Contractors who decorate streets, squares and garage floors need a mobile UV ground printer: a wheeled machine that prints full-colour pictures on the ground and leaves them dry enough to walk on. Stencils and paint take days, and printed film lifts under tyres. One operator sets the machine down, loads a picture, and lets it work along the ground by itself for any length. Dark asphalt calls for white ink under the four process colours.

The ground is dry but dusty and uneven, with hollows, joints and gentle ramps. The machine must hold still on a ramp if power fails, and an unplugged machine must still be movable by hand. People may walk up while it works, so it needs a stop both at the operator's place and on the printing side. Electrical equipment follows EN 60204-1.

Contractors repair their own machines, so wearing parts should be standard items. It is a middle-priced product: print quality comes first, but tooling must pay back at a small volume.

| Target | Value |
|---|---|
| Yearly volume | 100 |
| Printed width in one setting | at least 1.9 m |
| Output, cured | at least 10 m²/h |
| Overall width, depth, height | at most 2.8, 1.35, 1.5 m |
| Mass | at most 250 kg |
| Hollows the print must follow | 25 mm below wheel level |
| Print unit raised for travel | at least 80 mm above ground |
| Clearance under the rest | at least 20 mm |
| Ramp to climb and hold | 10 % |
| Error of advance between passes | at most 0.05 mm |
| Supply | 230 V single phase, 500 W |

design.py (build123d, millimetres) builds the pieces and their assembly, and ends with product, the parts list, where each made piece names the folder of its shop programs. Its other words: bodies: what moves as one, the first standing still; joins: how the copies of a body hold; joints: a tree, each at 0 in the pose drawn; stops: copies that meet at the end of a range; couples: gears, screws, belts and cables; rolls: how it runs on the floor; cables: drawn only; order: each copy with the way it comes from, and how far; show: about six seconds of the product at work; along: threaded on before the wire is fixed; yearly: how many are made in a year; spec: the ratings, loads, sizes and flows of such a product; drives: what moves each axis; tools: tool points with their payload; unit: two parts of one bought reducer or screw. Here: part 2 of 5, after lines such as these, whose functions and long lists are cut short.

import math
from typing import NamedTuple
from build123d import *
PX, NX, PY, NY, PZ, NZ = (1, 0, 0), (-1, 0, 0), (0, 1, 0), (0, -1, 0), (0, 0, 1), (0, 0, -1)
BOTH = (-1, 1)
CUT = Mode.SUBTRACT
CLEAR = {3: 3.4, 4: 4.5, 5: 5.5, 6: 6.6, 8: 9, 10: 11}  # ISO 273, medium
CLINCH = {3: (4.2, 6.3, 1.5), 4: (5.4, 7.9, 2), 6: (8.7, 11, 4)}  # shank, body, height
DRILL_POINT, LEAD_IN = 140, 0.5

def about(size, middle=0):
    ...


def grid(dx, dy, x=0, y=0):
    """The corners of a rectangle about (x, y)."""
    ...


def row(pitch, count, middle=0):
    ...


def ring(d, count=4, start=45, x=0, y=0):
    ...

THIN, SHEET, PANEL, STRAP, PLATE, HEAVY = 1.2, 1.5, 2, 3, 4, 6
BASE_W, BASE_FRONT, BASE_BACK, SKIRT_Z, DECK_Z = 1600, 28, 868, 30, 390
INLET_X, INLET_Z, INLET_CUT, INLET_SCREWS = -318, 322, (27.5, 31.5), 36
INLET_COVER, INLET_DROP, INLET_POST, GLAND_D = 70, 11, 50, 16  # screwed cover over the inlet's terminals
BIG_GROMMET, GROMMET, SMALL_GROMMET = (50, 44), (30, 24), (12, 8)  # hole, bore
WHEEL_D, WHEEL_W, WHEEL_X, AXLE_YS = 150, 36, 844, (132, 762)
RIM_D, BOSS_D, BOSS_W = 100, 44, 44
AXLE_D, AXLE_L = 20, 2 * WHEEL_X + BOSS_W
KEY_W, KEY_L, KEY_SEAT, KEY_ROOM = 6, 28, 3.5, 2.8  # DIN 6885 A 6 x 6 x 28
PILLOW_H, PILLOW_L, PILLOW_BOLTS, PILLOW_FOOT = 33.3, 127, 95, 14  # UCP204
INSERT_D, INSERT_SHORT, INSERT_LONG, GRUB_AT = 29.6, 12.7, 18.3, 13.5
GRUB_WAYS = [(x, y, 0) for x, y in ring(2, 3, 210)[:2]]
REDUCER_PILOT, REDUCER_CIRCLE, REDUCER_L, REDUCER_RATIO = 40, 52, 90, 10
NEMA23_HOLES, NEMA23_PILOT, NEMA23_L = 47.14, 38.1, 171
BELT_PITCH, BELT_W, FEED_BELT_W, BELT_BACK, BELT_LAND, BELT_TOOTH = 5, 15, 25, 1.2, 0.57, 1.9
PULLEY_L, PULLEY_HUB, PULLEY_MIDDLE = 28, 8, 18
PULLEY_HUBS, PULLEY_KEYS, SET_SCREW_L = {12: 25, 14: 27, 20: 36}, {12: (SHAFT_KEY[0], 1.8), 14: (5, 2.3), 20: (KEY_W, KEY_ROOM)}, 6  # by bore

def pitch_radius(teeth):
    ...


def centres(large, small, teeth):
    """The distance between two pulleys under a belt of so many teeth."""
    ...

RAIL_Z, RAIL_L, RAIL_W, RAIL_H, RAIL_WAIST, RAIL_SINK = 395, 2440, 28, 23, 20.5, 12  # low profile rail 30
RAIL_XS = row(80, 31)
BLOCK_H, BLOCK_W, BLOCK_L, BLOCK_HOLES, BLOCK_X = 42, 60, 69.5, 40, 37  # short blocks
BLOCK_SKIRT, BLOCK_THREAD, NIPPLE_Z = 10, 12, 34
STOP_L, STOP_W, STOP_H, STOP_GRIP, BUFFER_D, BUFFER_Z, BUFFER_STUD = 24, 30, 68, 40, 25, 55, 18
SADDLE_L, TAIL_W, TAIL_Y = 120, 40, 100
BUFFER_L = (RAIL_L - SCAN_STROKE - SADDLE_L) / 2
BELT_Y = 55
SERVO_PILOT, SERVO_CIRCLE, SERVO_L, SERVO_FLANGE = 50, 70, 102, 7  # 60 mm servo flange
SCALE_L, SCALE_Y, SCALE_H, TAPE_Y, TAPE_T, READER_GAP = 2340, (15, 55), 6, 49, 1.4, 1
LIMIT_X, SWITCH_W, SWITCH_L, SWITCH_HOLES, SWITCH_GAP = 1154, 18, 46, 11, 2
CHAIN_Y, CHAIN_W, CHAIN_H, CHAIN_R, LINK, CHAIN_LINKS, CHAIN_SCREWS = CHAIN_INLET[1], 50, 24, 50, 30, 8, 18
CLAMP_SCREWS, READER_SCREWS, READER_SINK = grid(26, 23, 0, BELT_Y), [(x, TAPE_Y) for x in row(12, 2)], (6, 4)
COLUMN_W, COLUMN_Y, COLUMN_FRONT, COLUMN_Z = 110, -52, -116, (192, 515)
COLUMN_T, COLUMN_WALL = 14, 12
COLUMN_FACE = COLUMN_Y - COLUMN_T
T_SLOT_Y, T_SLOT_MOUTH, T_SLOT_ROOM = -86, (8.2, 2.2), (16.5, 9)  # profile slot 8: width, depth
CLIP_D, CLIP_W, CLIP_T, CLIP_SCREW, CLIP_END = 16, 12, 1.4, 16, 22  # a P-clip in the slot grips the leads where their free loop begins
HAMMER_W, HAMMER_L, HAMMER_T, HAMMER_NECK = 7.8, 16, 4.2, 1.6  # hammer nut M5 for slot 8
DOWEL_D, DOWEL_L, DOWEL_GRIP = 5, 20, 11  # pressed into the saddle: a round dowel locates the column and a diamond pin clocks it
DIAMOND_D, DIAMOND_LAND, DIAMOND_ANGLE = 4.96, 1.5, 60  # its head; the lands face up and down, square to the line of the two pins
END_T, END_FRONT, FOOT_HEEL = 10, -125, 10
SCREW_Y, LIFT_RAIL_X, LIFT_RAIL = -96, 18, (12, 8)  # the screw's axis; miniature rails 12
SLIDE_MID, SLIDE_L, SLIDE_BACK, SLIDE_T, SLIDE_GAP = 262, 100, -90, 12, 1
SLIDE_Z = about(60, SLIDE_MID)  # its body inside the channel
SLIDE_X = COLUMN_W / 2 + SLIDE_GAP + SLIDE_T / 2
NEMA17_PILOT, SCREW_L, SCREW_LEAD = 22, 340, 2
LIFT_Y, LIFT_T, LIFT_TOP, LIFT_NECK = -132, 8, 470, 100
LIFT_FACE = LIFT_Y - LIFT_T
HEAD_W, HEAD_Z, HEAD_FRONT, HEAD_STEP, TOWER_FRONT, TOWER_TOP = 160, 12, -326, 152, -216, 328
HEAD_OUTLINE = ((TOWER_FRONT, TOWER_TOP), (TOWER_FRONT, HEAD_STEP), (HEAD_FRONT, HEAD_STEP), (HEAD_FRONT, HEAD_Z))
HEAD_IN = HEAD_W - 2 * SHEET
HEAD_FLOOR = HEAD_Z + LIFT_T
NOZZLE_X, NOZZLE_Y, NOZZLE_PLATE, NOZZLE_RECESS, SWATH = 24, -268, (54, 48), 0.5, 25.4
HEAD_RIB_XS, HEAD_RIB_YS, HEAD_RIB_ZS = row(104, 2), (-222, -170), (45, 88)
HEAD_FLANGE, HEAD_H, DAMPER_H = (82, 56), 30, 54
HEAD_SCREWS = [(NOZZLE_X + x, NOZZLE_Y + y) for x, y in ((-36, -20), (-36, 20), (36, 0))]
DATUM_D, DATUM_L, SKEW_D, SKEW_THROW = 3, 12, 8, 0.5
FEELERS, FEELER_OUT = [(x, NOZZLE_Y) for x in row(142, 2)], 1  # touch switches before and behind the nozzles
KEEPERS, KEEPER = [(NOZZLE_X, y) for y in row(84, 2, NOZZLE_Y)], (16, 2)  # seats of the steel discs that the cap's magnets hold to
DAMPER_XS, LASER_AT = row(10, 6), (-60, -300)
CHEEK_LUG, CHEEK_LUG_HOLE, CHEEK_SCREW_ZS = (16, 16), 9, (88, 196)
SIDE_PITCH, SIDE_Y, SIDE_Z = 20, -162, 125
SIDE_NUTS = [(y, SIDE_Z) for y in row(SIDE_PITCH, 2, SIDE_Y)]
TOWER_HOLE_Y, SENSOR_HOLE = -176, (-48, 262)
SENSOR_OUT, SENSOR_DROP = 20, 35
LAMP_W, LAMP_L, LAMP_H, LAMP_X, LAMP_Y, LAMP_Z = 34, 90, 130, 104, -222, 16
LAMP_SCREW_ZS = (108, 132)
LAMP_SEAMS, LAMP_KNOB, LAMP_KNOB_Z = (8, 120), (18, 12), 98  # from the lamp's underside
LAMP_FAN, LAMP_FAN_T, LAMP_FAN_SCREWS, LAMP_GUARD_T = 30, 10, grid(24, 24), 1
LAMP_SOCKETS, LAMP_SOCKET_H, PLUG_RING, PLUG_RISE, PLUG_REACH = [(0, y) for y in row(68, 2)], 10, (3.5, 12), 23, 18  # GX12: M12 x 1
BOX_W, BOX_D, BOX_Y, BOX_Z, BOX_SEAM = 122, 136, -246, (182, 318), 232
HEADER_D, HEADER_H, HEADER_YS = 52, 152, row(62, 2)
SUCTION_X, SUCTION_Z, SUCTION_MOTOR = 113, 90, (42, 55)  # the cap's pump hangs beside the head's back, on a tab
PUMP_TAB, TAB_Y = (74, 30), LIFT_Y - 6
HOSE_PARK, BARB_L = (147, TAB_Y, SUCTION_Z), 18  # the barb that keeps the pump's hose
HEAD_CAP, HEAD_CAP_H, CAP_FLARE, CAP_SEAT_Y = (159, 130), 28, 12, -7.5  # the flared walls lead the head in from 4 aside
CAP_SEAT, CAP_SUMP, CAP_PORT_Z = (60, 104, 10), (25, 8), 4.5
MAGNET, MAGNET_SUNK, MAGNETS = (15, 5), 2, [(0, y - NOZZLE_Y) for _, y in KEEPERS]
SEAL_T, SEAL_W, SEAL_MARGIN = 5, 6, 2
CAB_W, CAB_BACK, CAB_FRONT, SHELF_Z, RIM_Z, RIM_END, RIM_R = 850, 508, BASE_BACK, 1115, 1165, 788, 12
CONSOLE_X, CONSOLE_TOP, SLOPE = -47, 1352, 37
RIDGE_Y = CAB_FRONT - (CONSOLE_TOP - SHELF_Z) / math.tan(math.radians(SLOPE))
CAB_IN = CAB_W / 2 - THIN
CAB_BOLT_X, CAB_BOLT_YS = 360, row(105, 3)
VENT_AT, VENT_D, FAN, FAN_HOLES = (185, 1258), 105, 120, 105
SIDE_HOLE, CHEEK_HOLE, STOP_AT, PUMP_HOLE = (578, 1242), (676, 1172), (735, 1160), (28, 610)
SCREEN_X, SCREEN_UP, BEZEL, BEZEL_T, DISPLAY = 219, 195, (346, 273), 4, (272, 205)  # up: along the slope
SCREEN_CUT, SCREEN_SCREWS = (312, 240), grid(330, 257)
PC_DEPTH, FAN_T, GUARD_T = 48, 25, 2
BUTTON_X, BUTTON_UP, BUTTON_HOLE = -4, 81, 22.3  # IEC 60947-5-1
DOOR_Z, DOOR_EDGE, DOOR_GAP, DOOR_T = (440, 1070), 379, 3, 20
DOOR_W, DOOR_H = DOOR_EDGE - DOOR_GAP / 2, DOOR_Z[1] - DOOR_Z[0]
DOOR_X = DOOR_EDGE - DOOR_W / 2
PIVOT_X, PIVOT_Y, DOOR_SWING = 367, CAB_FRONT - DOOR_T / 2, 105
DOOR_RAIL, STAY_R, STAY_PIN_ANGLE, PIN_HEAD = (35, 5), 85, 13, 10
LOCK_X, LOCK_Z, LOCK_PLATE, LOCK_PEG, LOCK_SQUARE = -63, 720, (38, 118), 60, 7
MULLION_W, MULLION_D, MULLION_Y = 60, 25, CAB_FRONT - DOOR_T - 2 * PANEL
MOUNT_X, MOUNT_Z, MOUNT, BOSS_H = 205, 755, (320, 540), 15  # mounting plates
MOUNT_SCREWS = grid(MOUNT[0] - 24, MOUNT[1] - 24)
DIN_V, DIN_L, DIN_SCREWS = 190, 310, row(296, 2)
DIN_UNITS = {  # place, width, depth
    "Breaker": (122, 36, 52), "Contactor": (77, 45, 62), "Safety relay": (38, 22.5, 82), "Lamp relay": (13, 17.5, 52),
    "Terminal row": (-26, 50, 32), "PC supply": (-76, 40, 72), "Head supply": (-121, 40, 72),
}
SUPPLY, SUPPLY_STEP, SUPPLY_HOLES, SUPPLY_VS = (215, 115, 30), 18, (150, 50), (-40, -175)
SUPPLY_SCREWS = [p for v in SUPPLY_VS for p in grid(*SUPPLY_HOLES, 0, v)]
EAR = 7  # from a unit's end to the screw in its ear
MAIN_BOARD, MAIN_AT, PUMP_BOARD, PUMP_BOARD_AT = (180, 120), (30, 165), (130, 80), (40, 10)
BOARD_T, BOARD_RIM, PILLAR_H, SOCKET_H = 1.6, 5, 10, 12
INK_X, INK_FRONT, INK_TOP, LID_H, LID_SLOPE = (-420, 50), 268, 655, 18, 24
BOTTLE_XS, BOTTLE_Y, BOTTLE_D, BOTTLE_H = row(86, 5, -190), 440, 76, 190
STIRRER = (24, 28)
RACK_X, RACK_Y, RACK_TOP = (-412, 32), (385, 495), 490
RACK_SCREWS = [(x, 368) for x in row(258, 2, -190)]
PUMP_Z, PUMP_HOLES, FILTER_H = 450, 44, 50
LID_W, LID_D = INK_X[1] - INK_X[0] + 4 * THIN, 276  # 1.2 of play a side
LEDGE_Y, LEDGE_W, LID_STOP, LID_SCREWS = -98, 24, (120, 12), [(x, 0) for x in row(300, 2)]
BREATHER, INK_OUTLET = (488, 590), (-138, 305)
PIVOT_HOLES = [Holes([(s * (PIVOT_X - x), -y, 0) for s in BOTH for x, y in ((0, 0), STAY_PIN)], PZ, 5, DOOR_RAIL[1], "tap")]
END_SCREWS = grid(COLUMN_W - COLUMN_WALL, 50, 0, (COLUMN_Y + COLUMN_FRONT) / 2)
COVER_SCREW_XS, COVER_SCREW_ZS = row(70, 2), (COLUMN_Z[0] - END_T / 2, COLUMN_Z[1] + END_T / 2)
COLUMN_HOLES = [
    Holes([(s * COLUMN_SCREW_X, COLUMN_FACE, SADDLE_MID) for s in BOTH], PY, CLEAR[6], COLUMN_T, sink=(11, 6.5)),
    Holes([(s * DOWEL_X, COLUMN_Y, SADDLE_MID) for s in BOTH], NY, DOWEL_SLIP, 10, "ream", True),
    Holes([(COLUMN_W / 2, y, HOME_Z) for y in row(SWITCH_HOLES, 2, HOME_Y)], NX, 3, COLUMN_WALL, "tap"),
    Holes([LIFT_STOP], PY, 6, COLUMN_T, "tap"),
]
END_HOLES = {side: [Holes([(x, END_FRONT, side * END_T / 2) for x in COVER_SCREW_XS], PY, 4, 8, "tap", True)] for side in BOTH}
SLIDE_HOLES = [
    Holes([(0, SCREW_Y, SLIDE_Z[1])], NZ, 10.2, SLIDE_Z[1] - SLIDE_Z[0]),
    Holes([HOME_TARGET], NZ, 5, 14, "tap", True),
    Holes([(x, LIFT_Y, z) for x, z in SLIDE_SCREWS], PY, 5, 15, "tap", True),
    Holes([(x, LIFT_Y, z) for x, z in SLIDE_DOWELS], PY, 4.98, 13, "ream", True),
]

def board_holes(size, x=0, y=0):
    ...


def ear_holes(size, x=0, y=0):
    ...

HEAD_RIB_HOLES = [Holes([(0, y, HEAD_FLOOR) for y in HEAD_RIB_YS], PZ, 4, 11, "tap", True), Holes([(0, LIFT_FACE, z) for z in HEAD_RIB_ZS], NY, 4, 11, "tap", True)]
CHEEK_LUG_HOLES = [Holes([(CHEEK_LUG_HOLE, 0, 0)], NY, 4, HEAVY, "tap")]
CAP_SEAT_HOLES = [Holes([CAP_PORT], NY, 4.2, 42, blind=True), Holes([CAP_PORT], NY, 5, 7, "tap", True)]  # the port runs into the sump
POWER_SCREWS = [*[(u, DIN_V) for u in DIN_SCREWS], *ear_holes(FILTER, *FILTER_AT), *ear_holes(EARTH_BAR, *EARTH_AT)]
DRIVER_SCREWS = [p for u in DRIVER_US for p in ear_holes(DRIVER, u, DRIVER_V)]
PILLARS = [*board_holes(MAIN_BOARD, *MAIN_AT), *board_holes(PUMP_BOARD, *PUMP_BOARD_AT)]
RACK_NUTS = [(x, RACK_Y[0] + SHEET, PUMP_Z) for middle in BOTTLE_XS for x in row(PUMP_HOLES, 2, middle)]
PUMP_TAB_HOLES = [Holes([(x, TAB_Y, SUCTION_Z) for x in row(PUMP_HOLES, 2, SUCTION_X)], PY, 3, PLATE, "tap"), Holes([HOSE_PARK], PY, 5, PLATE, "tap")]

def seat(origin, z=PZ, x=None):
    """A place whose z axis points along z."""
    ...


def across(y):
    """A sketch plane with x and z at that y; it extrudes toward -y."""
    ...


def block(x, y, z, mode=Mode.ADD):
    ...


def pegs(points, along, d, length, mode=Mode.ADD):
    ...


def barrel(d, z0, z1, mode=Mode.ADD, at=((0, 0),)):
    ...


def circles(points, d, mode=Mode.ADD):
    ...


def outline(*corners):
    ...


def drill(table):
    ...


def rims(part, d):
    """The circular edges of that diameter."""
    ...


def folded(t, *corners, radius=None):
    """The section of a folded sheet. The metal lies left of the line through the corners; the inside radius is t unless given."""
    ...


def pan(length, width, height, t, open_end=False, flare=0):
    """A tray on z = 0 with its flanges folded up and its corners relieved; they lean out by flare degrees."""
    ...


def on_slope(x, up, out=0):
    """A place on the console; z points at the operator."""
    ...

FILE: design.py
def make_head_rib():
    toe, top = HEAD_RIB_YS[0] - 12, HEAD_RIB_ZS[1] + 12
    with BuildPart() as rib:
        with BuildSketch(Plane.YZ) as face:
            outline((LIFT_FACE, HEAD_FLOOR), (toe, HEAD_FLOOR), (toe, HEAD_FLOOR + 20), (LIFT_FACE - 20, top), (LIFT_FACE, top))
            fillet(face.vertices(), 2)
        extrude(amount=LIFT_T / 2, both=True)
        drill(HEAD_RIB_HOLES)
    return rib.part


def make_head_cover():
    with BuildPart() as cover:
        extrude(Plane.YZ * folded(SHEET, (LIFT_FACE - 0.5, TOWER_TOP), *HEAD_OUTLINE), HEAD_IN / 2, both=True)
        pegs([(0, TOWER_HOLE_Y, TOWER_TOP)], NZ, BIG_GROMMET[0], SHEET, CUT)
        block(about(BIG_GROMMET[0]), (TOWER_HOLE_Y, LIFT_FACE), (TOWER_TOP - SHEET, TOWER_TOP), CUT)  # the housing draws off with the tubes left on
        pegs([(SENSOR_HOLE[0], TOWER_FRONT, SENSOR_HOLE[1])], PY, SMALL_GROMMET[0], SHEET, CUT)
    return cover.part


def make_head_cheek():
    with BuildPart() as cheek:
        with BuildSketch(Plane.YZ) as face:
            outline((LIFT_Y, HEAD_Z), (LIFT_Y, TOWER_TOP), *HEAD_OUTLINE)
            fillet([face.vertices().sort_by_distance(HEAD_OUTLINE[k])[0] for k in (0, 2)], 2 * SHEET)
            fillet(face.vertices().sort_by_distance(HEAD_OUTLINE[1])[0], SHEET)
            circles(SIDE_NUTS, CLINCH[4][0], CUT)
        extrude(amount=SHEET / 2, both=True)
    return cheek.part


def make_cheek_lug():
    with BuildPart() as lug:
        block((0, CHEEK_LUG[0]), (-HEAVY, 0), about(CHEEK_LUG[1]))
        drill(CHEEK_LUG_HOLES)
    return lug.part


def make_pump_tab():
    with BuildPart() as tab:
        block((HEAD_W / 2, HEAD_W / 2 + PUMP_TAB[0]), (TAB_Y, TAB_Y + PLATE), about(PUMP_TAB[1], SUCTION_Z))
        drill(PUMP_TAB_HOLES)
    return tab.part


def make_bottle_tray():
    with BuildPart() as tray:
        pan(BOX_W, BOX_D, BOX_SEAM - BOX_Z[0] - 1, THIN)
    return tray.part


def make_bottle_nest():
    with BuildPart() as nest:
        with BuildSketch():
            RectangleRounded(BOX_W - 2 * THIN, BOX_D - 2 * THIN, 3)
            circles([(0, y) for y in HEADER_YS], HEADER_D + 1, CUT)
        extrude(amount=THIN)
    return nest.part


def make_bottle_cover():
    with BuildPart() as cover:
        pan(BOX_W, BOX_D, BOX_Z[1] - BOX_SEAM - 1, THIN)
        barrel(HEADER_D + 1, 0, THIN, CUT, [(0, y) for y in HEADER_YS])
    return cover.part


def make_sensor_bracket():
    with BuildPart() as bracket:
        extrude(Plane.XZ * folded(PANEL, (0, 8), (0, -SENSOR_DROP), (SENSOR_OUT + 16, -SENSOR_DROP)), 17, both=True)
        pegs([(0, y, 0) for y in row(SIDE_PITCH, 2)], PX, CLEAR[4], PANEL, CUT)
        pegs([(SENSOR_OUT, 0, -SENSOR_DROP)], PZ, 18.5, PANEL, CUT)
    return bracket.part


def make_lamp_bracket():
    with BuildPart() as bracket:
        extrude(Plane.XY.offset(LAMP_SCREW_ZS[0] - 12) * folded(PLATE, (HEAD_W / 2, SIDE_NUTS[1][0] + 8), (HEAD_W / 2, LAMP_Y), (LAMP_X + LAMP_W / 2, LAMP_Y)), 48)
        pegs([(HEAD_W / 2, y, z) for y, z in SIDE_NUTS], PX, CLEAR[4], PLATE, CUT)
        with BuildSketch(across(LAMP_Y + PLATE)):
            with Locations(*[(LAMP_X, z) for z in LAMP_SCREW_ZS]):
                SlotCenterToCenter(8, CLEAR[4], rotation=90)  # sets the lamp's height
        extrude(amount=PLATE, mode=CUT)
    return bracket.part


def make_head_cap():
    """It is put on the raised head by hand and stays there by its magnets, for priming, cleaning and transport."""
    with BuildPart() as cap:
        pan(*HEAD_CAP, HEAD_CAP_H, THIN, open_end=True, flare=CAP_FLARE)
    return cap.part


def make_cap_seat():
    """The suction pump draws on the sump under the nozzles."""
    length, width, high = CAP_SEAT
    with BuildPart() as cup:
        with BuildSketch():
            RectangleRounded(length, width, 8)
        extrude(amount=high)
        pegs([(0, 0, high)], NZ, *CAP_SUMP, CUT)
        pegs([(x, y, high) for x, y in MAGNETS], NZ, KEEPER[0], MAGNET_SUNK, CUT)
        drill(CAP_SEAT_HOLES)
    return cup.part


def make_cap_seal():
    """Closed-cell EPDM sponge on the nozzle plate: 35 N squeeze it 1.5, and the magnets pull with 70."""
    length, width = (side - 2 * SEAL_MARGIN for side in NOZZLE_PLATE)
    with BuildPart() as seal:
        with BuildSketch():
            RectangleRounded(length, width, 8)
            RectangleRounded(length - 2 * SEAL_W, width - 2 * SEAL_W, 2, mode=CUT)
        extrude(amount=SEAL_T)
    return seal.part


# Cabinet


def make_cabinet_shell():
    x, sky = CAB_W / 2, CONSOLE_TOP + 1
    with BuildPart() as shell:
        extrude(Plane.XY.offset(DECK_Z) * folded(THIN, (-x, CAB_FRONT), (-x, CAB_BACK), (x, CAB_BACK), (x, CAB_FRONT)), CONSOLE_TOP - DECK_Z)
        block((-x, CONSOLE_X), (CAB_BACK, CAB_FRONT), (RIM_Z, sky), CUT)
        block((-x, CONSOLE_X), (RIM_END, CAB_FRONT), (SHELF_Z, sky), CUT)
        fillet(shell.edges().filter_by(Axis.X).sort_by_distance((-x, RIM_END, RIM_Z))[0], RIM_R)
        with BuildSketch(Plane.YZ):
            outline((CAB_FRONT, SHELF_Z), (CAB_FRONT, CONSOLE_TOP), (RIDGE_Y, CONSOLE_TOP))
            circles([SIDE_HOLE], GROMMET[0])
        extrude(amount=x, mode=CUT)
        with BuildSketch(across(CAB_BACK + THIN)):
            circles([VENT_AT] + [p for k in range(1, 5) for p in ring((VENT_D - 9) * k / 4, 6 * k, 0, *VENT_AT)], 9)
            circles(grid(FAN_HOLES, FAN_HOLES, *VENT_AT), CLEAR[4])
            circles([PUMP_HOLE], GROMMET[0])
        extrude(amount=THIN, mode=CUT)
    return shell.part


def make_cabinet_front():
    with BuildPart() as front:
        extrude(Plane.YZ * folded(THIN, (CAB_FRONT, DECK_Z), (CAB_FRONT, SHELF_Z), (RIDGE_Y, CONSOLE_TOP), (CAB_BACK + THIN, CONSOLE_TOP)), CAB_IN, both=True)
        block((-CAB_IN, CONSOLE_X + THIN), (CAB_BACK, CAB_FRONT), (SHELF_Z - THIN, CONSOLE_TOP), CUT)
        fillet(front.edges().filter_by(Axis.Z).sort_by_distance((CAB_IN, CAB_BACK, CONSOLE_TOP))[0], THIN)
        with BuildSketch(across(CAB_FRONT)):
            with Locations((0, sum(DOOR_Z) / 2)):
                RectangleRounded(2 * (DOOR_EDGE + DOOR_GAP), DOOR_H + 2 * DOOR_GAP, 1)
        extrude(amount=THIN, mode=CUT)
        with BuildSketch(Plane(on_slope(SCREEN_X, SCREEN_UP))):
            RectangleRounded(*SCREEN_CUT, 3)
            circles(SCREEN_SCREWS, CLINCH[4][0])
            circles([(SCREEN_X - BUTTON_X, BUTTON_UP - SCREEN_UP)], BUTTON_HOLE)
        extrude(amount=2 * THIN, both=True, mode=CUT)
    return front.part


def make_console_cheek():
    toe = 3
    with BuildPart() as cheek:
        with BuildSketch(Plane.YZ):
            outline((CAB_BACK + THIN, SHELF_Z), (CAB_FRONT - toe, SHELF_Z), (CAB_FRONT - toe, SHELF_Z + toe * math.tan(math.radians(SLOPE))), (RIDGE_Y, CONSOLE_TOP), (CAB_BACK + THIN, CONSOLE_TOP))
            circles([CHEEK_HOLE], GROMMET[0], CUT)
            circles([STOP_AT], BUTTON_HOLE, CUT)  # emergency stop
        extrude(amount=THIN)
    return cheek.part


def make_shelf():
    with BuildPart() as shelf:
        block((-CAB_IN, CONSOLE_X + THIN), (CAB_BACK + THIN, CAB_FRONT), (-THIN, 0))
        fillet(shelf.edges().filter_by(Axis.Z).sort_by_distance((-CAB_IN, CAB_BACK, 0))[0], THIN)
    return shelf.part


def make_cabinet_foot():
    with BuildPart() as foot:
        block((-25, CAB_IN - CAB_BOLT_X), about(CAB_FRONT - CAB_BACK - 2 * THIN), (0, STRAP))
        fillet(foot.edges().filter_by(Axis.Z), 2)
        barrel(CLEAR[6] + 1, 0, STRAP, CUT, [(0, y) for y in CAB_BOLT_YS])
    return foot.part


def make_mullion():
    x, y, high = MULLION_W / 2, MULLION_Y + PANEL, DOOR_H / 2 + DOOR_GAP
    with BuildPart() as mullion:
        extrude(Plane.XY.offset(sum(DOOR_Z) / 2) * folded(PANEL, (x, y - MULLION_D), (x, y), (-x, y)), high, both=True)
    return mullion.part


def make_door_rail():
    with BuildPart() as rail:
        block((-CAB_IN, CAB_IN), about(DOOR_RAIL[0], (DOOR_T - DOOR_RAIL[0]) / 2 - THIN), (0, DOOR_RAIL[1]))
        drill(PIVOT_HOLES)
    return rail.part


def make_door_stay():
    """A quadrant about the door's pivot, with x along the shut door; its hook meets a pin at the end of the swing."""
    inner, outer, hook = STAY_R - 23, STAY_R - 7, STAY_PIN_ANGLE + DOOR_SWING + math.degrees(math.asin(PIN_HEAD / 2 / STAY_R))
    with BuildPart() as stay:
        for start, sweep, rim in ((0, hook, outer), (hook, 6, STAY_R + 4)):
            with BuildSketch(Plane.XZ.rotated((0, 0, start))):
                with Locations(((inner + rim) / 2, 0)):
                    Rectangle(rim - inner, PLATE)
            revolve(axis=Axis.Z, revolution_arc=sweep)
        block((30, 130), (2.5 - DOOR_T / 2, DOOR_T / 2), about(PLATE))
    return stay.part


def door(side):
    """A door lies on its face; side is the one that it is hinged on."""
    with BuildPart() as leaf:
        pan(DOOR_W, DOOR_H, DOOR_T, THIN)
        pegs([(side * (PIVOT_X - DOOR_X), -DOOR_H / 2, DOOR_T / 2)], PY, 6.3, DOOR_H, CUT)
        if side * LOCK_X > 0:
            x, y = LOCK_X - side * DOOR_X, LOCK_Z - sum(DOOR_Z) / 2
            barrel(BUTTON_HOLE, 0, THIN, CUT, [(x, y)])
            barrel(8.3, 0, THIN, CUT, [(x, y + LOCK_PEG)])
    return leaf.part


def make_lock_door():
    return door(-1)


def make_plain_door():
    return door(1)


def make_door_rebate():
    with BuildPart() as strip:
        with BuildSketch(Plane.XZ):
            RectangleRounded(24, DOOR_H - 10, 2)
        extrude(amount=PANEL)
    return strip.part


def make_lock_cam():
    with BuildPart() as cam:
        with BuildSketch():
            with Locations((20, 0)):
                SlotCenterToCenter(40, 18)
            Rectangle(LOCK_SQUARE + 0.2, LOCK_SQUARE + 0.2, mode=CUT)
        extrude(amount=-PLATE)
    return cam.part


def mounting_plate(*holes):
    with BuildPart() as plate:
        with BuildSketch():
            RectangleRounded(*MOUNT, 5)
            circles(MOUNT_SCREWS, CLEAR[6] + 1, CUT)
            for points, d in holes:
                circles(points, d, CUT)
        extrude(amount=-PANEL)
    return plate.part


def make_power_plate():
    return mounting_plate((POWER_SCREWS, CLINCH[4][0]), (SUPPLY_SCREWS, CLEAR[4]))


def make_control_plate():
    return mounting_plate((DRIVER_SCREWS, CLINCH[4][0]), (PILLARS, CLINCH[3][0]))


def make_ink_box():
    left, right = INK_X
    high = INK_TOP - THIN / math.cos(math.radians(LID_SLOPE))
    low = high - (CAB_BACK - INK_FRONT - 8) * math.tan(math.radians(LID_SLOPE))
    with BuildPart() as box:
        extrude(Plane.XY.offset(DECK_Z) * folded(THIN, (left, CAB_BACK), (left, INK_FRONT), (right, INK_FRONT), (right, CAB_BACK)), INK_TOP - DECK_Z)
        with BuildSketch(Plane.YZ.offset(left)):
            outline((CAB_BACK, high), (CAB_BACK, INK_TOP), (INK_FRONT, INK_TOP), (INK_FRONT, low - 4), (INK_FRONT + 8, low - 4), (INK_FRONT + 8, low))
        extrude(amount=right - left, mode=CUT)
        pegs([(left, *BREATHER)], PX, 18, THIN, CUT)
    return box.part


def make_lid_ledge():
    with BuildPart() as ledge:
        block(about(INK_X[1] - INK_X[0] - 2 * THIN), about(LEDGE_W), (0, STRAP))
        barrel(CLINCH[4][0], 0, STRAP, CUT, LID_SCREWS)
    return ledge.part


def make_lid_stop():
    """It lies behind the ledge, and keeps the unscrewed lid on its slope."""
    with BuildPart() as bar:
        block(about(LID_STOP[0]), (0, LID_STOP[1]), (0, HEAVY))
    return bar.part


def make_ink_lid():
    with BuildPart() as lid:
        pan(LID_W, LID_D, LID_H, THIN, open_end=True)
        with BuildSketch(Plane.YZ):
            outline((LID_D / 2, 0), (LID_D / 2, LID_H), (LID_D / 2 - 11, LID_H))
        extrude(amount=LID_W / 2, both=True, mode=CUT)
        barrel(CLEAR[4] + 0.5, 0, THIN, CUT, [(x, LEDGE_Y) for x, _ in LID_SCREWS])
    return lid.part


def make_ink_rack():
    front, back = RACK_Y
    with BuildPart() as rack:
        extrude(Plane.YZ.offset(RACK_X[0]) * folded(SHEET, (back, DECK_Z), (back, RACK_TOP), (front, RACK_TOP), (front, DECK_Z + SHEET), (front - 26, DECK_Z + SHEET)), RACK_X[1] - RACK_X[0])
        barrel(BOTTLE_D + 1, RACK_TOP - SHEET, RACK_TOP, CUT, [(x, BOTTLE_Y) for x in BOTTLE_XS])
        barrel(CLEAR[4], DECK_Z, DECK_Z + SHEET, CUT, RACK_SCREWS)
        pegs(RACK_NUTS, NY, CLINCH[3][0], SHEET, CUT)
    return rack.part


def make_pump_board():
    with BuildPart() as board:
        block(about(PUMP_BOARD[0]), about(PUMP_BOARD[1]), (0, BOARD_T))
        barrel(3.2, 0, BOARD_T, CUT, board_holes(PUMP_BOARD))
    return board.part


# Standard parts


def hexagon(flats, z0, z1, mode=Mode.ADD):
    with BuildSketch(Plane.XY.offset(z0), mode=Mode.PRIVATE) as face:
        RegularPolygon(flats / 2, 6, major_radius=False)
    extrude(face.sketch, z1 - z0, mode=mode)


def make_cap_screw(d, length):
    head, key = {3: (5.5, 2.5), 4: (7, 3), 5: (8.5, 4), 6: (10, 5), 8: (13, 6), 10: (16, 8)}[d]
    with BuildPart() as screw:
        barrel(head, 0, d)
        barrel(d, -length, 0)
        chamfer([screw.edges().sort_by(Axis.Z)[k] for k in (0, -1)], min(d / 10, 0.6))
        hexagon(key, d / 2, d, CUT)
    return screw.part


def make_button_screw(d, length):
    head, key = {3: (5.7, 2), 4: (7.6, 2.5), 5: (9.5, 3), 6: (10.5, 4), 8: (14, 5)}[d]
    high = 0.55 * d
    with BuildPart() as screw:
        with BuildSketch(Plane.XZ):
            with BuildLine():
                Polyline((0.4 * d, high), (0, high), (0, -length), (0.4 * d, -length), (d / 2, d / 10 - length), (d / 2, 0), (head / 2, 0), (head / 2, 0.15 * high))
                RadiusArc((0.4 * d, high), (head / 2, 0.15 * high), 0.7 * head)
            make_face()
        revolve(axis=Axis.Z)
        hexagon(key, 0.4 * high, high, CUT)
    return screw.part


def make_set_screw(d):
    with BuildPart() as screw:
        barrel(d, -SET_SCREW_L, 0)
        chamfer(screw.edges().sort_by(Axis.Z)[0], 0.6)
        hexagon(d / 2, -2, 0, CUT)
    return screw.part


def make_pivot_screw():
    with BuildPart() as screw:
        barrel(5, -5, 0)
        barrel(5.97, 0, 5)
        barrel(PIN_HEAD, 5, 9.5)
        hexagon(3, 7, 9.5, CUT)
    return screw.part


def make_nut(d, flats, high):
    with BuildPart() as nut:
        hexagon(flats, 0, high)
        Hole(d / 2)
    return nut.part


def make_sleeve(bore, outside, length):
    with BuildPart() as sleeve:
        barrel(outside, 0, length)
        if length > 4:
            chamfer(rims(sleeve, outside), 0.3)
        if bore:
            Hole(bore / 2)
    return sleeve.part


def make_diamond_pin():
    slope = math.tan(math.radians(DIAMOND_ANGLE / 2))
    apex = (math.sqrt(DIAMOND_D**2 - DIAMOND_LAND**2) + DIAMOND_LAND / slope) / 2
    with BuildPart() as pin:
        barrel(DOWEL_D, 0, DOWEL_GRIP)
        barrel(DIAMOND_D, DOWEL_GRIP, DOWEL_L)
        foot, *_, tip = pin.edges().filter_by(GeomType.CIRCLE).sort_by(Axis.Z)
        chamfer([foot, tip], 0.3)
        with BuildSketch(Plane.XY.offset(DOWEL_GRIP)):
            Circle(DOWEL_D)
            Polygon((0, apex), (-apex * slope, 0), (0, -apex), (apex * slope, 0), align=None, mode=CUT)
        extrude(amount=DOWEL_L - DOWEL_GRIP, mode=CUT)
    return pin.part


def make_clinch_nut(d):
    shank, body, high = CLINCH[d]
    with BuildPart() as nut:
        barrel(body, 0, high)
        barrel(shank, -0.9, 0)
        Hole(d / 2)
    return nut.part


def make_pillar(high):
    with BuildPart() as pillar:
        hexagon(5.5, 0, high)
        barrel(3, -6, 0)
        barrel(3, high - 7, high, CUT)
    return pillar.part


def make_weld_boss():
    with BuildPart() as boss:
        barrel(10, 0, BOSS_H)
        barrel(20, 0, 1.5)
        barrel(6, 3, BOSS_H, CUT)
    return boss.part


def make_earth_stud():
    with BuildPart() as stud:
        barrel(6, 0, 1)
        barrel(4, 1, 8)
    return stud.part


def make_ring_tag():
    with BuildPart() as tag:
        barrel(8, 0, 0.8)
        block((0, 16), about(4), (0, 0.8))
        block((8, 16), about(4), (0, 4))
        Hole(2.15)
    return tag.part

def make_grommet(hole, bore, wall=SHEET):
    with BuildPart() as grommet:
        Cylinder(hole / 2 + 1.5, wall + 3)
        fillet(rims(grommet, hole + 3), 1)
        Cylinder(hole, wall, mode=CUT)
        Cylinder(hole / 2, wall)
        if bore:
            Hole(bore / 2)
    return grommet.part


def make_edge_trim():
    (hole, bore), legs = BIG_GROMMET, LIFT_FACE - TOWER_HOLE_Y - 1
    with BuildPart() as trim:
        for width, high, mode in ((hole + 6, SHEET + 3, Mode.ADD), (hole + 8, SHEET, CUT), (hole, SHEET, Mode.ADD), (bore, SHEET + 3, CUT)):
            barrel(width, *about(high), mode)
            block(about(width), (0, legs), about(high), mode)
    return trim.part


def make_key(width, length):
    with BuildPart() as key:
        with BuildSketch(across(width)):
            SlotOverall(length - 0.2, width, rotation=90)
        extrude(amount=width)
    return key.part


def make_skew_screw():
    with BuildPart() as screw:
        barrel(4, -7, 0)
        barrel(SKEW_D, 0, 4, at=[(SKEW_THROW, 0)])
        hexagon(3, 1.5, 4, CUT)
    return screw.part


def make_grease_nipple():
    with BuildPart() as nipple:
        barrel(6.5, 6, 10.5)
        fillet(rims(nipple, 6.5), 2)
        barrel(4, 0, 8)
        barrel(6, -5.5, 0)
        hexagon(7, 0, 3)
    return nipple.part


def make_hose_barb():
    with BuildPart() as barb:
        barrel(5, -4.5, 0)
        hexagon(8, 0, 4)
        barrel(4, 4, BARB_L)
        Hole(1.25)
    return barb.part


def make_cable_gland():
    with BuildPart() as gland:
        barrel(21.2, 5.5, 25)
        fillet(gland.edges().sort_by(Axis.Z)[-1], 3)
        barrel(15.2, 0, 6)
        hexagon(19, 0, 3.5)
        barrel(GLAND_D, -8, 0)
        Hole(3.5)
    return gland.part


def make_cable_clip():
    """A P-clip whose lower leg lies on z = 0; the leads run along y."""
    loop, bend = (CLIP_D + CLIP_T) / 2, 1 + CLIP_T / 2
    middle, upper = loop + CLIP_T / 2, 1.5 * CLIP_T + 0.2
    fall = math.degrees(math.asin((middle - upper - bend) / (loop + bend)))
    knee = (loop + bend) * math.cos(math.radians(fall))
    with BuildPart() as clip:
        with BuildLine(Plane.XZ) as band:
            Line((CLIP_END, CLIP_T / 2), (0, CLIP_T / 2))
            CenterArc((0, middle), loop, -90, -270 - fall)
            CenterArc((knee, upper + bend), bend, 180 - fall, 90 + fall)
            Line((knee, upper), (CLIP_END, upper))
        with BuildSketch(Plane((CLIP_END, 0, CLIP_T / 2), x_dir=PY, z_dir=NX)):
            Rectangle(CLIP_W, CLIP_T)
        sweep(path=band.line)
        barrel(5.3, 0, upper + CLIP_T, CUT, [(CLIP_SCREW, 0)])
        fillet(clip.edges().filter_by(Axis.Z).group_by(Axis.X)[-1], 0.4 * CLIP_W)
    return clip.part


def make_hammer_nut():
    """Its shoulders lie on z = 0, across a slot along x; two corners are round, so that it turns a quarter."""
    with BuildPart() as nut:
        for length, high in ((HAMMER_L, -HAMMER_T), (HAMMER_W, HAMMER_NECK)):
            with BuildSketch() as plan:
                Rectangle(HAMMER_W, length)
                fillet([v for v in plan.vertices() if v.X * v.Y > 0], 0.45 * HAMMER_W)
            extrude(amount=high)
        Hole(2.5)
    return nut.part


# Bought drive parts; a motor's flange lies on z = 0 and its shaft points to +z


def make_wheel_hub():
    with BuildPart() as hub:
        Cylinder(RIM_D / 2, WHEEL_W)
        Cylinder(BOSS_D / 2, BOSS_W)
        chamfer([e for e in rims(hub, BOSS_D) if abs(e.arc_center.Z) > WHEEL_W / 2 + 1], 1)
        Hole(AXLE_D / 2)
        chamfer(rims(hub, AXLE_D), LEAD_IN)
        block(about(KEY_W), (0, AXLE_D / 2 + KEY_ROOM), about(BOSS_W), CUT)  # DIN 6885
    return hub.part


def make_tyre():
    with BuildPart() as tyre:
        Cylinder(WHEEL_D / 2, WHEEL_W)
        fillet(rims(tyre, WHEEL_D), 7)
        Hole(RIM_D / 2)
    return tyre.part


def make_pillow_block():
    with BuildPart() as housing:
        Cylinder(32, 20)
        block(about(64), (0, PILLOW_H), about(20))
        block(about(PILLOW_L), (PILLOW_H - PILLOW_FOOT, PILLOW_H), about(38))
        fillet([e for e in housing.edges().filter_by(Axis.Y) if abs(e.center().X) > 60], 10)
        Hole(INSERT_D / 2 + 0.05)
        for s in BOTH:
            pegs([(0, 0, s * 8.5)], (0, 0, s), 44, 3, CUT)
        pegs([(x, PILLOW_H, 0) for x in row(PILLOW_BOLTS, 2)], NY, 13, PILLOW_FOOT, CUT)
    return housing.part


def make_pillow_insert():
    with BuildPart() as insert:
        barrel(INSERT_D, -INSERT_SHORT, INSERT_LONG)
        Hole(AXLE_D / 2)
        for way in GRUB_WAYS:
            pegs([(0, 0, GRUB_AT)], way, 6, INSERT_D, CUT)
    return insert.part


def make_pulley(teeth, bore, width=BELT_W):
    tip, hub, (key, room), length = pitch_radius(teeth) - BELT_LAND, PULLEY_HUBS[bore], PULLEY_KEYS[bore], PULLEY_L + width - BELT_W
    with BuildPart() as pulley:
        with BuildSketch(Plane.XY.offset(PULLEY_HUB)):
            Circle(tip)
            with PolarLocations(tip - 0.4, teeth):
                Circle(1.8, mode=CUT)
        extrude(amount=length - PULLEY_HUB)
        for z in (PULLEY_HUB, length - 1.5):
            barrel(round(2 * tip + 5), z, z + 1.5)
        barrel(hub, 0, PULLEY_HUB)
        Hole(bore / 2)
        block(about(key), (0, bore / 2 + room), (0, length), CUT)
        pegs([(0, 0, PULLEY_HUB / 2)], PX, 5, hub, CUT)
    return pulley.part


def make_belt(large, small, teeth, width=BELT_W):
    r1, r2, c = pitch_radius(large), pitch_radius(small), centres(large, small, teeth)
    a = math.asin((r1 - r2) / c)
    wrap, run = r1 * (math.pi / 2 + a), c * math.cos(a)

    def point(s, h):
        """s along the upper half of the loop from behind the large pulley, h outside the pitch line."""
        if s < wrap:
            return -(r1 + h) * math.cos(s / r1), (r1 + h) * math.sin(s / r1)
        if s < wrap + run:
            return (r1 + h) * math.sin(a) + (s - wrap) * math.cos(a), (r1 + h) * math.cos(a) - (s - wrap) * math.sin(a)
        turn = a + (s - wrap - run) / r2
        return c + (r2 + h) * math.sin(turn), (r2 + h) * math.cos(turn)

    flank = [(-1.6, 0), (-0.55, BELT_TOOTH), (0.55, BELT_TOOTH), (1.6, 0)]
    upper = [point(k * BELT_PITCH + u, -BELT_LAND - depth) for k in range(teeth // 2 + 1) for u, depth in flank][2:-2]
    (x1, y1), (x2, y2) = point(wrap, BELT_BACK), point(wrap + run, BELT_BACK)
    with BuildPart() as belt:
        with BuildLine(Plane.XY.offset(-width / 2)) as back:
            Line((x1, y1), (x2, y2))
            ThreePointArc((x2, y2), (c + r2 + BELT_BACK, 0), (x2, -y2))
            Line((x2, -y2), (x1, -y1))
            ThreePointArc((x1, -y1), (-r1 - BELT_BACK, 0), (x1, y1))
        toothed = Wire.make_polygon([(x, y, -width / 2) for x, y in upper + [(x, -y) for x, y in upper[::-1]]])
        extrude(Face(back.wire(), [toothed]), width, dir=PZ, clean=False)
    return belt.part


def make_belt_clamp():
    land = BELT_BACK + BELT_LAND
    with BuildPart() as clamp:
        block(about(40), about(32), (0, 10))
        block(about(40), about(BELT_W + 0.6), (0, land), CUT)
        for x in row(BELT_PITCH, 9):
            block(about(3.3, x), about(BELT_W + 0.6), (0, land + BELT_TOOTH), CUT)
        barrel(CLEAR[4], 0, 10, CUT, [(x, y - BELT_Y) for x, y in CLAMP_SCREWS])
    return clamp.part


def motor_body(side, z0, z1, corner):
    with BuildSketch(Plane.XY.offset(z0), mode=Mode.PRIVATE) as face:
        Rectangle(side, side)
        chamfer(face.vertices(), corner)
    extrude(face.sketch, z1 - z0)


def make_feed_reducer():
    with BuildPart() as case:
        barrel(60, 26 - REDUCER_L, 0)
        motor_body(58, -REDUCER_L, 26 - REDUCER_L, 3)
        barrel(REDUCER_PILOT, 0, 3)
        barrel(20.1, -REDUCER_L, 3, CUT)
        barrel(NEMA23_PILOT + 0.1, -REDUCER_L, 3 - REDUCER_L, CUT)
        pegs([(0, 0, 13 - REDUCER_L)], NY, 8, 30, CUT)  # for the key of the clamp hub
        barrel(5, -10, 0, CUT, ring(REDUCER_CIRCLE))
        barrel(4, -REDUCER_L, 10 - REDUCER_L, CUT, grid(NEMA23_HOLES, NEMA23_HOLES))
    return case.part


def make_keyed_shaft(inside, length):
    with BuildPart() as shaft:
        barrel(20, -inside, 2)
        barrel(14, 2, length)
        chamfer(shaft.edges().sort_by(Axis.Z)[-1], LEAD_IN)
        block(about(5), (0, 9), (8, length - 2))
    return shaft.part


def make_reducer_input():
    with BuildPart() as hub:
        barrel(20, 4 - REDUCER_L, -40.5)
        barrel(8, -REDUCER_L, 22 - REDUCER_L, CUT)
        block((3.5, 5), about(6), (4 - REDUCER_L, 22 - REDUCER_L))
    return hub.part


def make_feed_motor():
    with BuildPart() as motor:
        motor_body(57, -5, 0, 3)
        motor_body(57, -NEMA23_L, -5, 15.5)
        barrel(NEMA23_PILOT, 0, 1.6)
        block(about(18), (0, 36), (4 - NEMA23_L, 56 - NEMA23_L))
        block(about(8), (-24, 6), (-NEMA23_L - 5, -NEMA23_L))  # the brake's release lever, reached through the front arch
        barrel(5, -5, 0, CUT, grid(NEMA23_HOLES, NEMA23_HOLES))
        barrel(8.1, -70, 2, CUT)
    return motor.part


def make_feed_rotor():
    with BuildPart() as rotor:
        barrel(8, -69.9, 21)
        block((3.5, 5), about(8), (3, 21), CUT)
    return rotor.part


def make_scan_servo():
    with BuildPart() as servo:
        motor_body(60, -SERVO_FLANGE, 0, 3)
        motor_body(60, -SERVO_L, -SERVO_FLANGE, 18)
        barrel(SERVO_PILOT, 0, 3)
        for z in (-62, -90):
            block(about(18), (0, 42), about(16, z))
        barrel(CLEAR[5], -SERVO_FLANGE, 0, CUT, ring(SERVO_CIRCLE))
        barrel(20.1, -70.1, 3, CUT)
    return servo.part


def make_lift_column():
    x, (mouth, lip), (room, deep) = COLUMN_W / 2, T_SLOT_MOUTH, T_SLOT_ROOM
    with BuildPart() as column:
        with BuildSketch(Plane.XY.offset(COLUMN_Z[0])) as section:
            with Locations((0, (COLUMN_Y + COLUMN_FRONT) / 2)):
                Rectangle(COLUMN_W, COLUMN_Y - COLUMN_FRONT)
            chamfer(section.vertices().group_by(Axis.Y)[-1], 1)
            with Locations((0, (COLUMN_FACE + COLUMN_FRONT) / 2)):
                Rectangle(COLUMN_W - 2 * COLUMN_WALL, COLUMN_FACE - COLUMN_FRONT, mode=CUT)
            with Locations(*[(s * x, T_SLOT_Y) for s in BOTH]):
                Rectangle(2 * deep, mouth, mode=CUT)
            with Locations(*[(s * (x - (lip + deep) / 2), T_SLOT_Y) for s in BOTH]):
                Rectangle(deep - lip, room, mode=CUT)
        extrude(amount=COLUMN_Z[1] - COLUMN_Z[0])
        drill(COLUMN_HOLES)
    return column.part


def end_plate(side, heel, bore):
    with BuildPart() as plate:
        block(about(COLUMN_W), (END_FRONT, COLUMN_Y + heel), (0, side * END_T))
        fillet(plate.edges().filter_by(Axis.Z), 1)
        heads, out = [(x, y, side * END_T) for x, y in END_SCREWS], (0, 0, side)
        pegs(heads, out, 8.5, 3.5)  # its four screws
        with BuildSketch(*[Plane(seat(p, out)) for p in heads]):
            RegularPolygon(1.5, 6, major_radius=False)
        extrude(amount=3.5, mode=CUT)
        pegs([(0, SCREW_Y, 0)], out, bore, END_T, CUT)
        drill(END_HOLES[side])
    return plate.part


def make_lift_foot():
    return end_plate(-1, FOOT_HEEL, 12)


def make_lift_crown():
    return end_plate(1, 0, NEMA17_PILOT)


def make_lift_cover():
    with BuildPart() as cover:
        with BuildSketch(across(END_FRONT)):
            with Locations((0, sum(COLUMN_Z) / 2)):
                RectangleRounded(COLUMN_W - 2 * SLIDE_GAP, COLUMN_Z[1] - COLUMN_Z[0] + 2 * END_T, 2)
            circles([(x, z) for x in COVER_SCREW_XS for z in COVER_SCREW_ZS], CLEAR[4], CUT)
        extrude(amount=PANEL)
    return cover.part


def lift_rail_section(play):
    w, h = LIFT_RAIL[0] / 2 + play, LIFT_RAIL[1] + play
    half = [(w, 0), (w, 4), (w - 1.2, 5), (w - 1.2, 6), (w, 7), (w, h)]
    with BuildSketch(Plane.XY.offset(COLUMN_Z[0]), mode=Mode.PRIVATE) as face:
        outline(*[(x, COLUMN_FACE - up) for x, up in half], *[(-x, COLUMN_FACE - up) for x, up in half[::-1]])
    return face.sketch


def make_lift_rail():
    with BuildPart() as rail:
        extrude(lift_rail_section(0), COLUMN_Z[1] - COLUMN_Z[0])
    return rail.part


def make_lift_slide():
    web = END_FRONT + SLIDE_GAP, COLUMN_FRONT - SLIDE_GAP
    with BuildPart() as slide:
        for s in BOTH:
            block(about(SLIDE_T, s * SLIDE_X), (LIFT_Y, SLIDE_BACK), about(SLIDE_L, SLIDE_MID))
        chamfer(slide.edges().filter_by(Axis.X).group_by(Axis.Y)[-1], 3)
        block(about(2 * SLIDE_X), web, SLIDE_Z)
        block(about(COLUMN_W - 2 * COLUMN_WALL - 8), (web[0], COLUMN_FACE - 3), SLIDE_Z)
        for s in BOTH:
            extrude(Pos(s * LIFT_RAIL_X, 0) * lift_rail_section(0.04), COLUMN_Z[1] - COLUMN_Z[0], mode=CUT)
        drill(SLIDE_HOLES)
    return slide.part


def make_lift_motor():
    with BuildPart() as motor:
        motor_body(42.3, -48, 0, 4.5)
        barrel(NEMA17_PILOT, 0, 2)
        block(about(16), (-26, 0), (-47, -38))
        barrel(8.1, -40.1, 2, CUT)
    return motor.part


def make_lift_screw():
    with BuildPart() as screw:
        barrel(8, -40, SCREW_L - 10)
        barrel(7.95, 0, SCREW_L)
        chamfer(screw.edges().sort_by(Axis.Z)[-1], 0.8)
    return screw.part


def make_lift_nut():
    with BuildPart() as nut:
        barrel(22, 0, 3.5)
        barrel(10.2, -10, 5)
        Hole(4.05)
    return nut.part


def rail_section(play):
    w, n, h = RAIL_W / 2 + play, RAIL_WAIST / 2 + play, RAIL_H + play
    half = [(w, -play), (w, 8), (n, 12), (n, 15), (w, 18), (w, h - 1), (w - 1, h)]
    with BuildSketch(Plane.YZ, mode=Mode.PRIVATE) as face:
        outline(*half, *[(-y, z) for y, z in half[::-1]])
    return face.sketch


def make_scan_rail():
    with BuildPart() as rail:
        extrude(rail_section(0), RAIL_L / 2, both=True)
        with Locations(*[(x, 0, RAIL_H) for x in RAIL_XS]):
            CounterBoreHole(CLEAR[8] / 2, 7, RAIL_SINK)
    return rail.part


def make_rail_block():
    with BuildPart() as runner:
        block(about(41.5), about(BLOCK_W), (BLOCK_SKIRT, BLOCK_H))
        block(about(BLOCK_L), about(BLOCK_W - 2), (BLOCK_SKIRT, BLOCK_H - 2))
        extrude(rail_section(0.05), BLOCK_L, both=True, mode=CUT)
        barrel(8, BLOCK_H - BLOCK_THREAD, BLOCK_H, CUT, [(0, y) for y in row(BLOCK_HOLES, 2)])
        pegs([(BLOCK_L / 2, 0, NIPPLE_Z)], NX, 6, 7, CUT)
    return runner.part


def make_buffer():
    with BuildPart() as buffer:
        barrel(BUFFER_D, 0, BUFFER_L)
        fillet(buffer.edges().sort_by(Axis.Z)[-1], 2)
        barrel(6, -BUFFER_STUD, 0)
    return buffer.part


def make_chain_end(links):
    """An end bracket of the drag chain with the links that never roll; the cables leave toward +x."""
    length = links * LINK
    with BuildPart() as chain:
        with BuildSketch(across(CHAIN_W / 2)):
            with Locations(*[(x, CHAIN_H / 2) for x in row(LINK, links, length / 2 + 10)]):
                RectangleRounded(LINK + 6, CHAIN_H, 9)
            with Locations((3, CHAIN_H / 2 - 3)):
                Rectangle(26, CHAIN_H - 6)
        extrude(amount=CHAIN_W)
        block((-10, length + 20), about(CHAIN_W - 8), (3, CHAIN_H), CUT)
        for x in row(LINK, links, length / 2 + 10):
            block(about(10, x), about(CHAIN_W - 2), (CHAIN_H - 2, CHAIN_H))
        barrel(CLEAR[4], 0, 3, CUT, [(0, y) for y in row(CHAIN_SCREWS, 2)])
    return chain.part


# Bought sensors, print unit and ink parts


def make_slab(length, width, height):
    with BuildPart() as slab:
        block(about(length), about(width), (0, height))
    return slab.part


def make_scale_reader():
    with BuildPart() as reader:
        block(about(TAIL_W), about(12), (SCALE_H + TAPE_T + READER_GAP - BLOCK_H, 0))
        barrel(3, -6, 0, CUT, [(x, 0) for x, _ in READER_SCREWS])
    return reader.part


def make_limit_switch():
    with BuildPart() as switch:
        block(about(SWITCH_W), (-5, SWITCH_L - 5), (0, SWITCH_W))
        barrel(3.2, 0, SWITCH_W, CUT, [(x, 0) for x in row(SWITCH_HOLES, 2)])
    return switch.part


def make_floor_sensor():
    with BuildPart() as sensor:
        barrel(18, -20, 25)
        barrel(8, 25, 30)
    return sensor.part


def make_touch_switch():
    with BuildPart() as switch:
        barrel(6, 0.5 - LIFT_T, 22)
        hexagon(8, 0, 3)
        with Locations((0, 0, 2 - LIFT_T - FEELER_OUT)):
            Sphere(2)
    return switch.part


def make_laser_pointer():
    with BuildPart() as laser:
        barrel(12, 0.5 - LIFT_T, 0)
        hexagon(14, 0, 5)
        barrel(11, 5, 32)
        barrel(5, -LIFT_T, 2 - LIFT_T, CUT)
    return laser.part


def make_print_head():
    with BuildPart() as head:
        with BuildSketch():
            RectangleRounded(*NOZZLE_PLATE, 7)
        extrude(amount=NOZZLE_RECESS - LIFT_T)
        block(about(HEAD_FLANGE[0]), about(HEAD_FLANGE[1]), (0, 4))
        block(about(62), about(50), (4, HEAD_H))
        barrel(3, HEAD_H, HEAD_H + 8, at=[(x, 0) for x in DAMPER_XS])
        for x in row(6, 6):
            block(about(0.8, x), about(SWATH), (-LIFT_T, NOZZLE_RECESS + 0.3 - LIFT_T), CUT)  # nozzle rows
        barrel(CLEAR[3], 0, 4, CUT, [(x - NOZZLE_X, y - NOZZLE_Y) for x, y in HEAD_SCREWS])
    return head.part


def make_damper():
    with BuildPart() as damper:
        block(about(8.5), about(32), (10, DAMPER_H - 8))
        fillet(damper.edges().filter_by(Axis.X), 5)
        barrel(7, 0, DAMPER_H)
        barrel(3, 0, 9, CUT)
    return damper.part


def make_uv_lamp():
    with BuildPart() as lamp:
        block(about(LAMP_W), (-LAMP_L, 0), (0, LAMP_H))
        block(about(20), about(60, -LAMP_L / 2), (0, 2), CUT)  # window
        for y in row(9, 8, -LAMP_L / 2):
            block((LAMP_W / 2 - 4, LAMP_W), about(4, y), (12, 50), CUT)  # cooling slots
        for z in LAMP_SEAMS:  # of its two end caps
            with BuildSketch(Plane.XY.offset(z)):
                with Locations((0, -LAMP_L / 2)):
                    Rectangle(LAMP_W, LAMP_L)
                    Rectangle(LAMP_W - 1, LAMP_L - 1, mode=CUT)
            extrude(amount=1, mode=CUT)
        with BuildSketch(across(-LAMP_L)):  # dimmer
            with Locations((0, LAMP_KNOB_Z)):
                Circle(LAMP_KNOB[0] / 2)
                with PolarLocations(LAMP_KNOB[0] / 2 + 0.5, 12):
                    Circle(1.2, mode=CUT)
        extrude(amount=LAMP_KNOB[1])
        barrel(LAMP_FAN - 4, LAMP_H - 6, LAMP_H, CUT, [(0, -LAMP_L / 2)])
        barrel(3, LAMP_H - 7, LAMP_H, CUT, [(x, y - LAMP_L / 2) for x, y in LAMP_FAN_SCREWS])
        pegs([(0, 0, z - LAMP_Z) for z in LAMP_SCREW_ZS], NY, 4, 8, CUT)
        pegs([(LAMP_W / 2, y, SIDE_Z - LAMP_Z) for y in row(SIDE_PITCH, 2, -LAMP_L / 2)], NX, 4, 8, CUT)
    return lamp.part


def make_lamp_fan():
    with BuildPart() as fan:
        with BuildSketch():
            RectangleRounded(LAMP_FAN, LAMP_FAN, 3)
            Circle(LAMP_FAN / 2 - 1, mode=CUT)
            circles(LAMP_FAN_SCREWS, CLEAR[3], CUT)
        extrude(amount=LAMP_FAN_T)
        barrel(14, 0, LAMP_FAN_T - 1)
        block(about(LAMP_FAN - 1), about(2), (0, 1.5))
        with Locations(*[Rot(0, 0, 360 * k / 5) * Pos(9.5, 0, LAMP_FAN_T / 2) * Rot(35, 0, 0) for k in range(5)]):
            Box(7, 7, 0.6)
    return fan.part


def make_lamp_guard():
    with BuildPart() as guard:
        with BuildSketch():
            RectangleRounded(LAMP_FAN, LAMP_FAN, 3)
            for d in (LAMP_FAN - 3, LAMP_FAN - 13):
                Circle(d / 2, mode=CUT)
                Circle(d / 2 - 3.5)
            Rectangle(LAMP_FAN, 1.5)
            Rectangle(1.5, LAMP_FAN)
            circles(LAMP_FAN_SCREWS, CLEAR[3], CUT)
        extrude(amount=LAMP_GUARD_T)
    return guard.part


def make_lamp_socket():
    with BuildPart() as socket:
        hexagon(15, 0, 3)
        barrel(12, 0, LAMP_SOCKET_H)
        barrel(9.4, 3, LAMP_SOCKET_H, CUT)
    return socket.part


def make_lamp_plug():
    """An elbow plug with a knurled ring; its lead leaves toward +x."""
    with BuildPart() as plug:
        barrel(13, PLUG_RING[1], PLUG_RISE + 8)
        fillet(plug.edges().sort_by(Axis.Z)[-1], 2)
        with BuildSketch(Plane.XY.offset(PLUG_RING[0])):
            Circle(8)
            with PolarLocations(8.4, 16):
                Circle(0.9, mode=CUT)
        extrude(amount=PLUG_RING[1] - PLUG_RING[0])
        barrel(12, 0, LAMP_SOCKET_H, CUT)
        barrel(9.3, PLUG_RING[0], LAMP_SOCKET_H)
        pegs([(0, 0, PLUG_RISE)], PX, 11, PLUG_REACH - 5)
        pegs([(0, 0, PLUG_RISE)], PX, 8, PLUG_REACH)
    return plug.part


def make_bottle(d, high, cap, stirred=False):
    with BuildPart() as bottle:
        barrel(d, 0, high - 14)
        fillet(rims(bottle, d), 3)
        barrel(cap - 12, 0, high)
        with BuildSketch(Plane.XY.offset(high - 12)):
            Circle(cap / 2)
            with PolarLocations(cap / 2 + 1, 16):
                Circle(2, mode=CUT)
        extrude(amount=12)
        barrel(cap - 16, high - 1, high, CUT)
        if stirred:
            barrel(STIRRER[0], high - 1, high + STIRRER[1])
    return bottle.part


def make_ink_pump(motor=(27, 30)):
    with BuildPart() as pump:
        block(about(PUMP_HOLES + 10), about(14), (0, 2))
        block(about(32), about(34), (0, 32))
        pegs([(0, -17, 16)], NY, *motor)
        pegs([(x, 17, 20) for x in row(20, 2)], PY, 4, 9)
        barrel(CLEAR[3], 0, 2, CUT, [(x, 0) for x in row(PUMP_HOLES, 2)])
    return pump.part


def make_ink_filter():
    with BuildPart() as capsule:
        barrel(24, 12, FILTER_H - 8)
        fillet(rims(capsule, 24), 4)
        barrel(7, 0, FILTER_H)
        barrel(4, 0, 10, CUT)
    return capsule.part


# Bought electrics


def make_kit_board(size):
    """A populated board of the print kit: sockets along two edges, a logic chip and two heat sinks."""
    w, h = size
    with BuildPart() as board:
        block(about(w), about(h), (0, BOARD_T))
        barrel(3.2, 0, BOARD_T, CUT, board_holes(size))
        for s in BOTH:
            for x in row(20, int(w / 20) - 1):
                block(about(16, x), about(10, s * (h / 2 - 5)), (0, SOCKET_H))
            block(about(26, s * w / 4), about(34), (0, 5))
            for x in row(6, 5, s * w / 4):
                block(about(2, x), about(34), (0, 18))
        block(about(22), about(22), (0, 4))
    return board.part


def make_eared_unit(size):
    """A case with a screw ear at each end, a row of terminal holes near its top edge and cooling grooves."""
    w, h, deep = size
    with BuildPart() as unit:
        block(about(w), about(h), (0, deep))
        block(about(w), about(h + 4 * EAR), (0, 2))
        barrel(CLEAR[4], 0, 2, CUT, ear_holes(size))
        if w > 60:
            for x in row(8, 8):
                block(about(3, x), (8 - h / 2, h / 2 - 36), (deep - 4, deep), CUT)
        barrel(3.5, deep - 1, deep, CUT, [(x, h / 2 - 20) for x in row(8, int(w / 8) - 1)] if w > 20 else [(0, y) for y in row(10, 6)])
    return unit.part


def make_flat_supply():
    w, h, deep = SUPPLY
    with BuildPart() as supply:
        block(about(w), about(h), (0, deep))
        block((-w / 2, 16 - w / 2), about(h - 4), (SUPPLY_STEP, deep), CUT)  # terminal row
        for x in row(8, 7, 55):
            block(about(4, x), about(52), (deep - 2, deep), CUT)
        barrel(4, 0, 5, CUT, grid(*SUPPLY_HOLES))
    return supply.part


def make_din_rail():
    half = [(13.5, 0), (13.5, 6.5), (17.5, 6.5), (17.5, 7.5), (12.5, 7.5), (12.5, 1)]  # EN 60715, 35 x 7.5
    with BuildPart() as rail:
        with BuildSketch(Plane.YZ):
            outline(*half, *[(-y, z) for y, z in half[::-1]])
        extrude(amount=DIN_L / 2, both=True)
        barrel(CLEAR[4], 0, 1, CUT, [(u, 0) for u in DIN_SCREWS])
    return rail.part


def make_din_unit(name):
    _, w, deep = DIN_UNITS[name]
    with BuildPart() as unit:
        block(about(w), about(86), (4, deep))
        block(about(w), about(45), (4, deep + 14))
        block(about(w - 12), about(10), (4, deep + 19))
        block(about(w), about(35.2), (6.4, 7.5), CUT)
        block(about(w), about(33.6), (4, 7.5), CUT)
    return unit.part


def make_panel_pc():
    with BuildPart() as pc:
        with BuildSketch():
            RectangleRounded(*BEZEL, 3)
            circles(SCREEN_SCREWS, CLEAR[4], CUT)
        extrude(amount=BEZEL_T)
        block(about(SCREEN_CUT[0] - 4), about(SCREEN_CUT[1] - 4), (-PC_DEPTH, 0))
        block(about(DISPLAY[0] + 3), about(DISPLAY[1] + 3), (1, BEZEL_T), CUT)
        for x in row(12, 16):
            block(about(6, x), (-40, 100), (-PC_DEPTH, 8 - PC_DEPTH), CUT)
    return pc.part


def make_power_button():
    with BuildPart() as button:
        barrel(22, -30, 0)
        barrel(30, 0, 3)
        chamfer(button.edges().sort_by(Axis.Z)[-1], 1.5)
        barrel(18, 3, 5)
    return button.part


def make_emergency_stop():
    with BuildPart() as button:
        barrel(40, 14, 26)
        fillet(button.edges().sort_by(Axis.Z)[-1], 5)
        barrel(22, -40, 14)
        barrel(29, 0, 8)
    return button.part


def make_fan():
    with BuildPart() as fan:
        with BuildSketch():
            RectangleRounded(FAN, FAN, 6)
            Circle(FAN / 2 - 3, mode=CUT)
            circles(grid(FAN_HOLES, FAN_HOLES), CLEAR[4], CUT)
        extrude(amount=FAN_T)
        barrel(42, 2, FAN_T)
        block(about(FAN - 2), about(5), (FAN_T - 3, FAN_T))
        block(about(5), about(FAN - 2), (FAN_T - 3, FAN_T))
        with Locations(*[Rot(0, 0, 360 * k / 7) * Pos(36, 0, 11) * Rot(35, 0, 0) for k in range(7)]):
            Box(36, 20, 1.2)
    return fan.part


def make_fan_guard():
    with BuildPart() as guard:
        with BuildSketch():
            RectangleRounded(FAN, FAN, 6)
            for d in range(FAN - 6, 20, -16):
                Circle(d / 2, mode=CUT)
                Circle(d / 2 - 6)
            Rectangle(FAN, 3)
            Rectangle(3, FAN)
            circles(grid(FAN_HOLES, FAN_HOLES), CLEAR[4], CUT)
        extrude(amount=GUARD_T)
    return guard.part


def make_mains_inlet():
    with BuildPart() as inlet:
        with BuildSketch():
            RectangleRounded(46, 42, 5)
            circles([(x, 0) for x in row(INLET_SCREWS, 2)], CLEAR[3], CUT)
        extrude(amount=3)
        with BuildSketch():
            RectangleRounded(INLET_CUT[0] - 0.5, INLET_CUT[1] - 0.5, 2)
        extrude(amount=-28)
        block(about(16.5), about(24.5), (-14, 3), CUT)  # IEC 60320 C14
        for x, y in ((-2, -7), (2, 0), (-2, 7)):
            block(about(4, x), about(2, y), (-14, 0))
    return inlet.part


def make_lock_body():
    with BuildPart() as lock:
        with BuildSketch():
            with Locations((0, LOCK_PEG / 2 - 2)):
                SlotOverall(LOCK_PLATE[1], LOCK_PLATE[0], rotation=90)
        extrude(amount=6)
        fillet(lock.edges().group_by(Axis.Z)[-1], 2)
        with BuildSketch():
            with Locations((0, 46)):
                SlotOverall(60, 20, rotation=90)
        extrude(amount=9)
        barrel(22, -DOOR_T, 0)
        barrel(8, -6, 0, at=[(0, LOCK_PEG)])
        barrel(14.1, -DOOR_T, 6, CUT)
        barrel(18.1, 3, 6, CUT)
    return lock.part
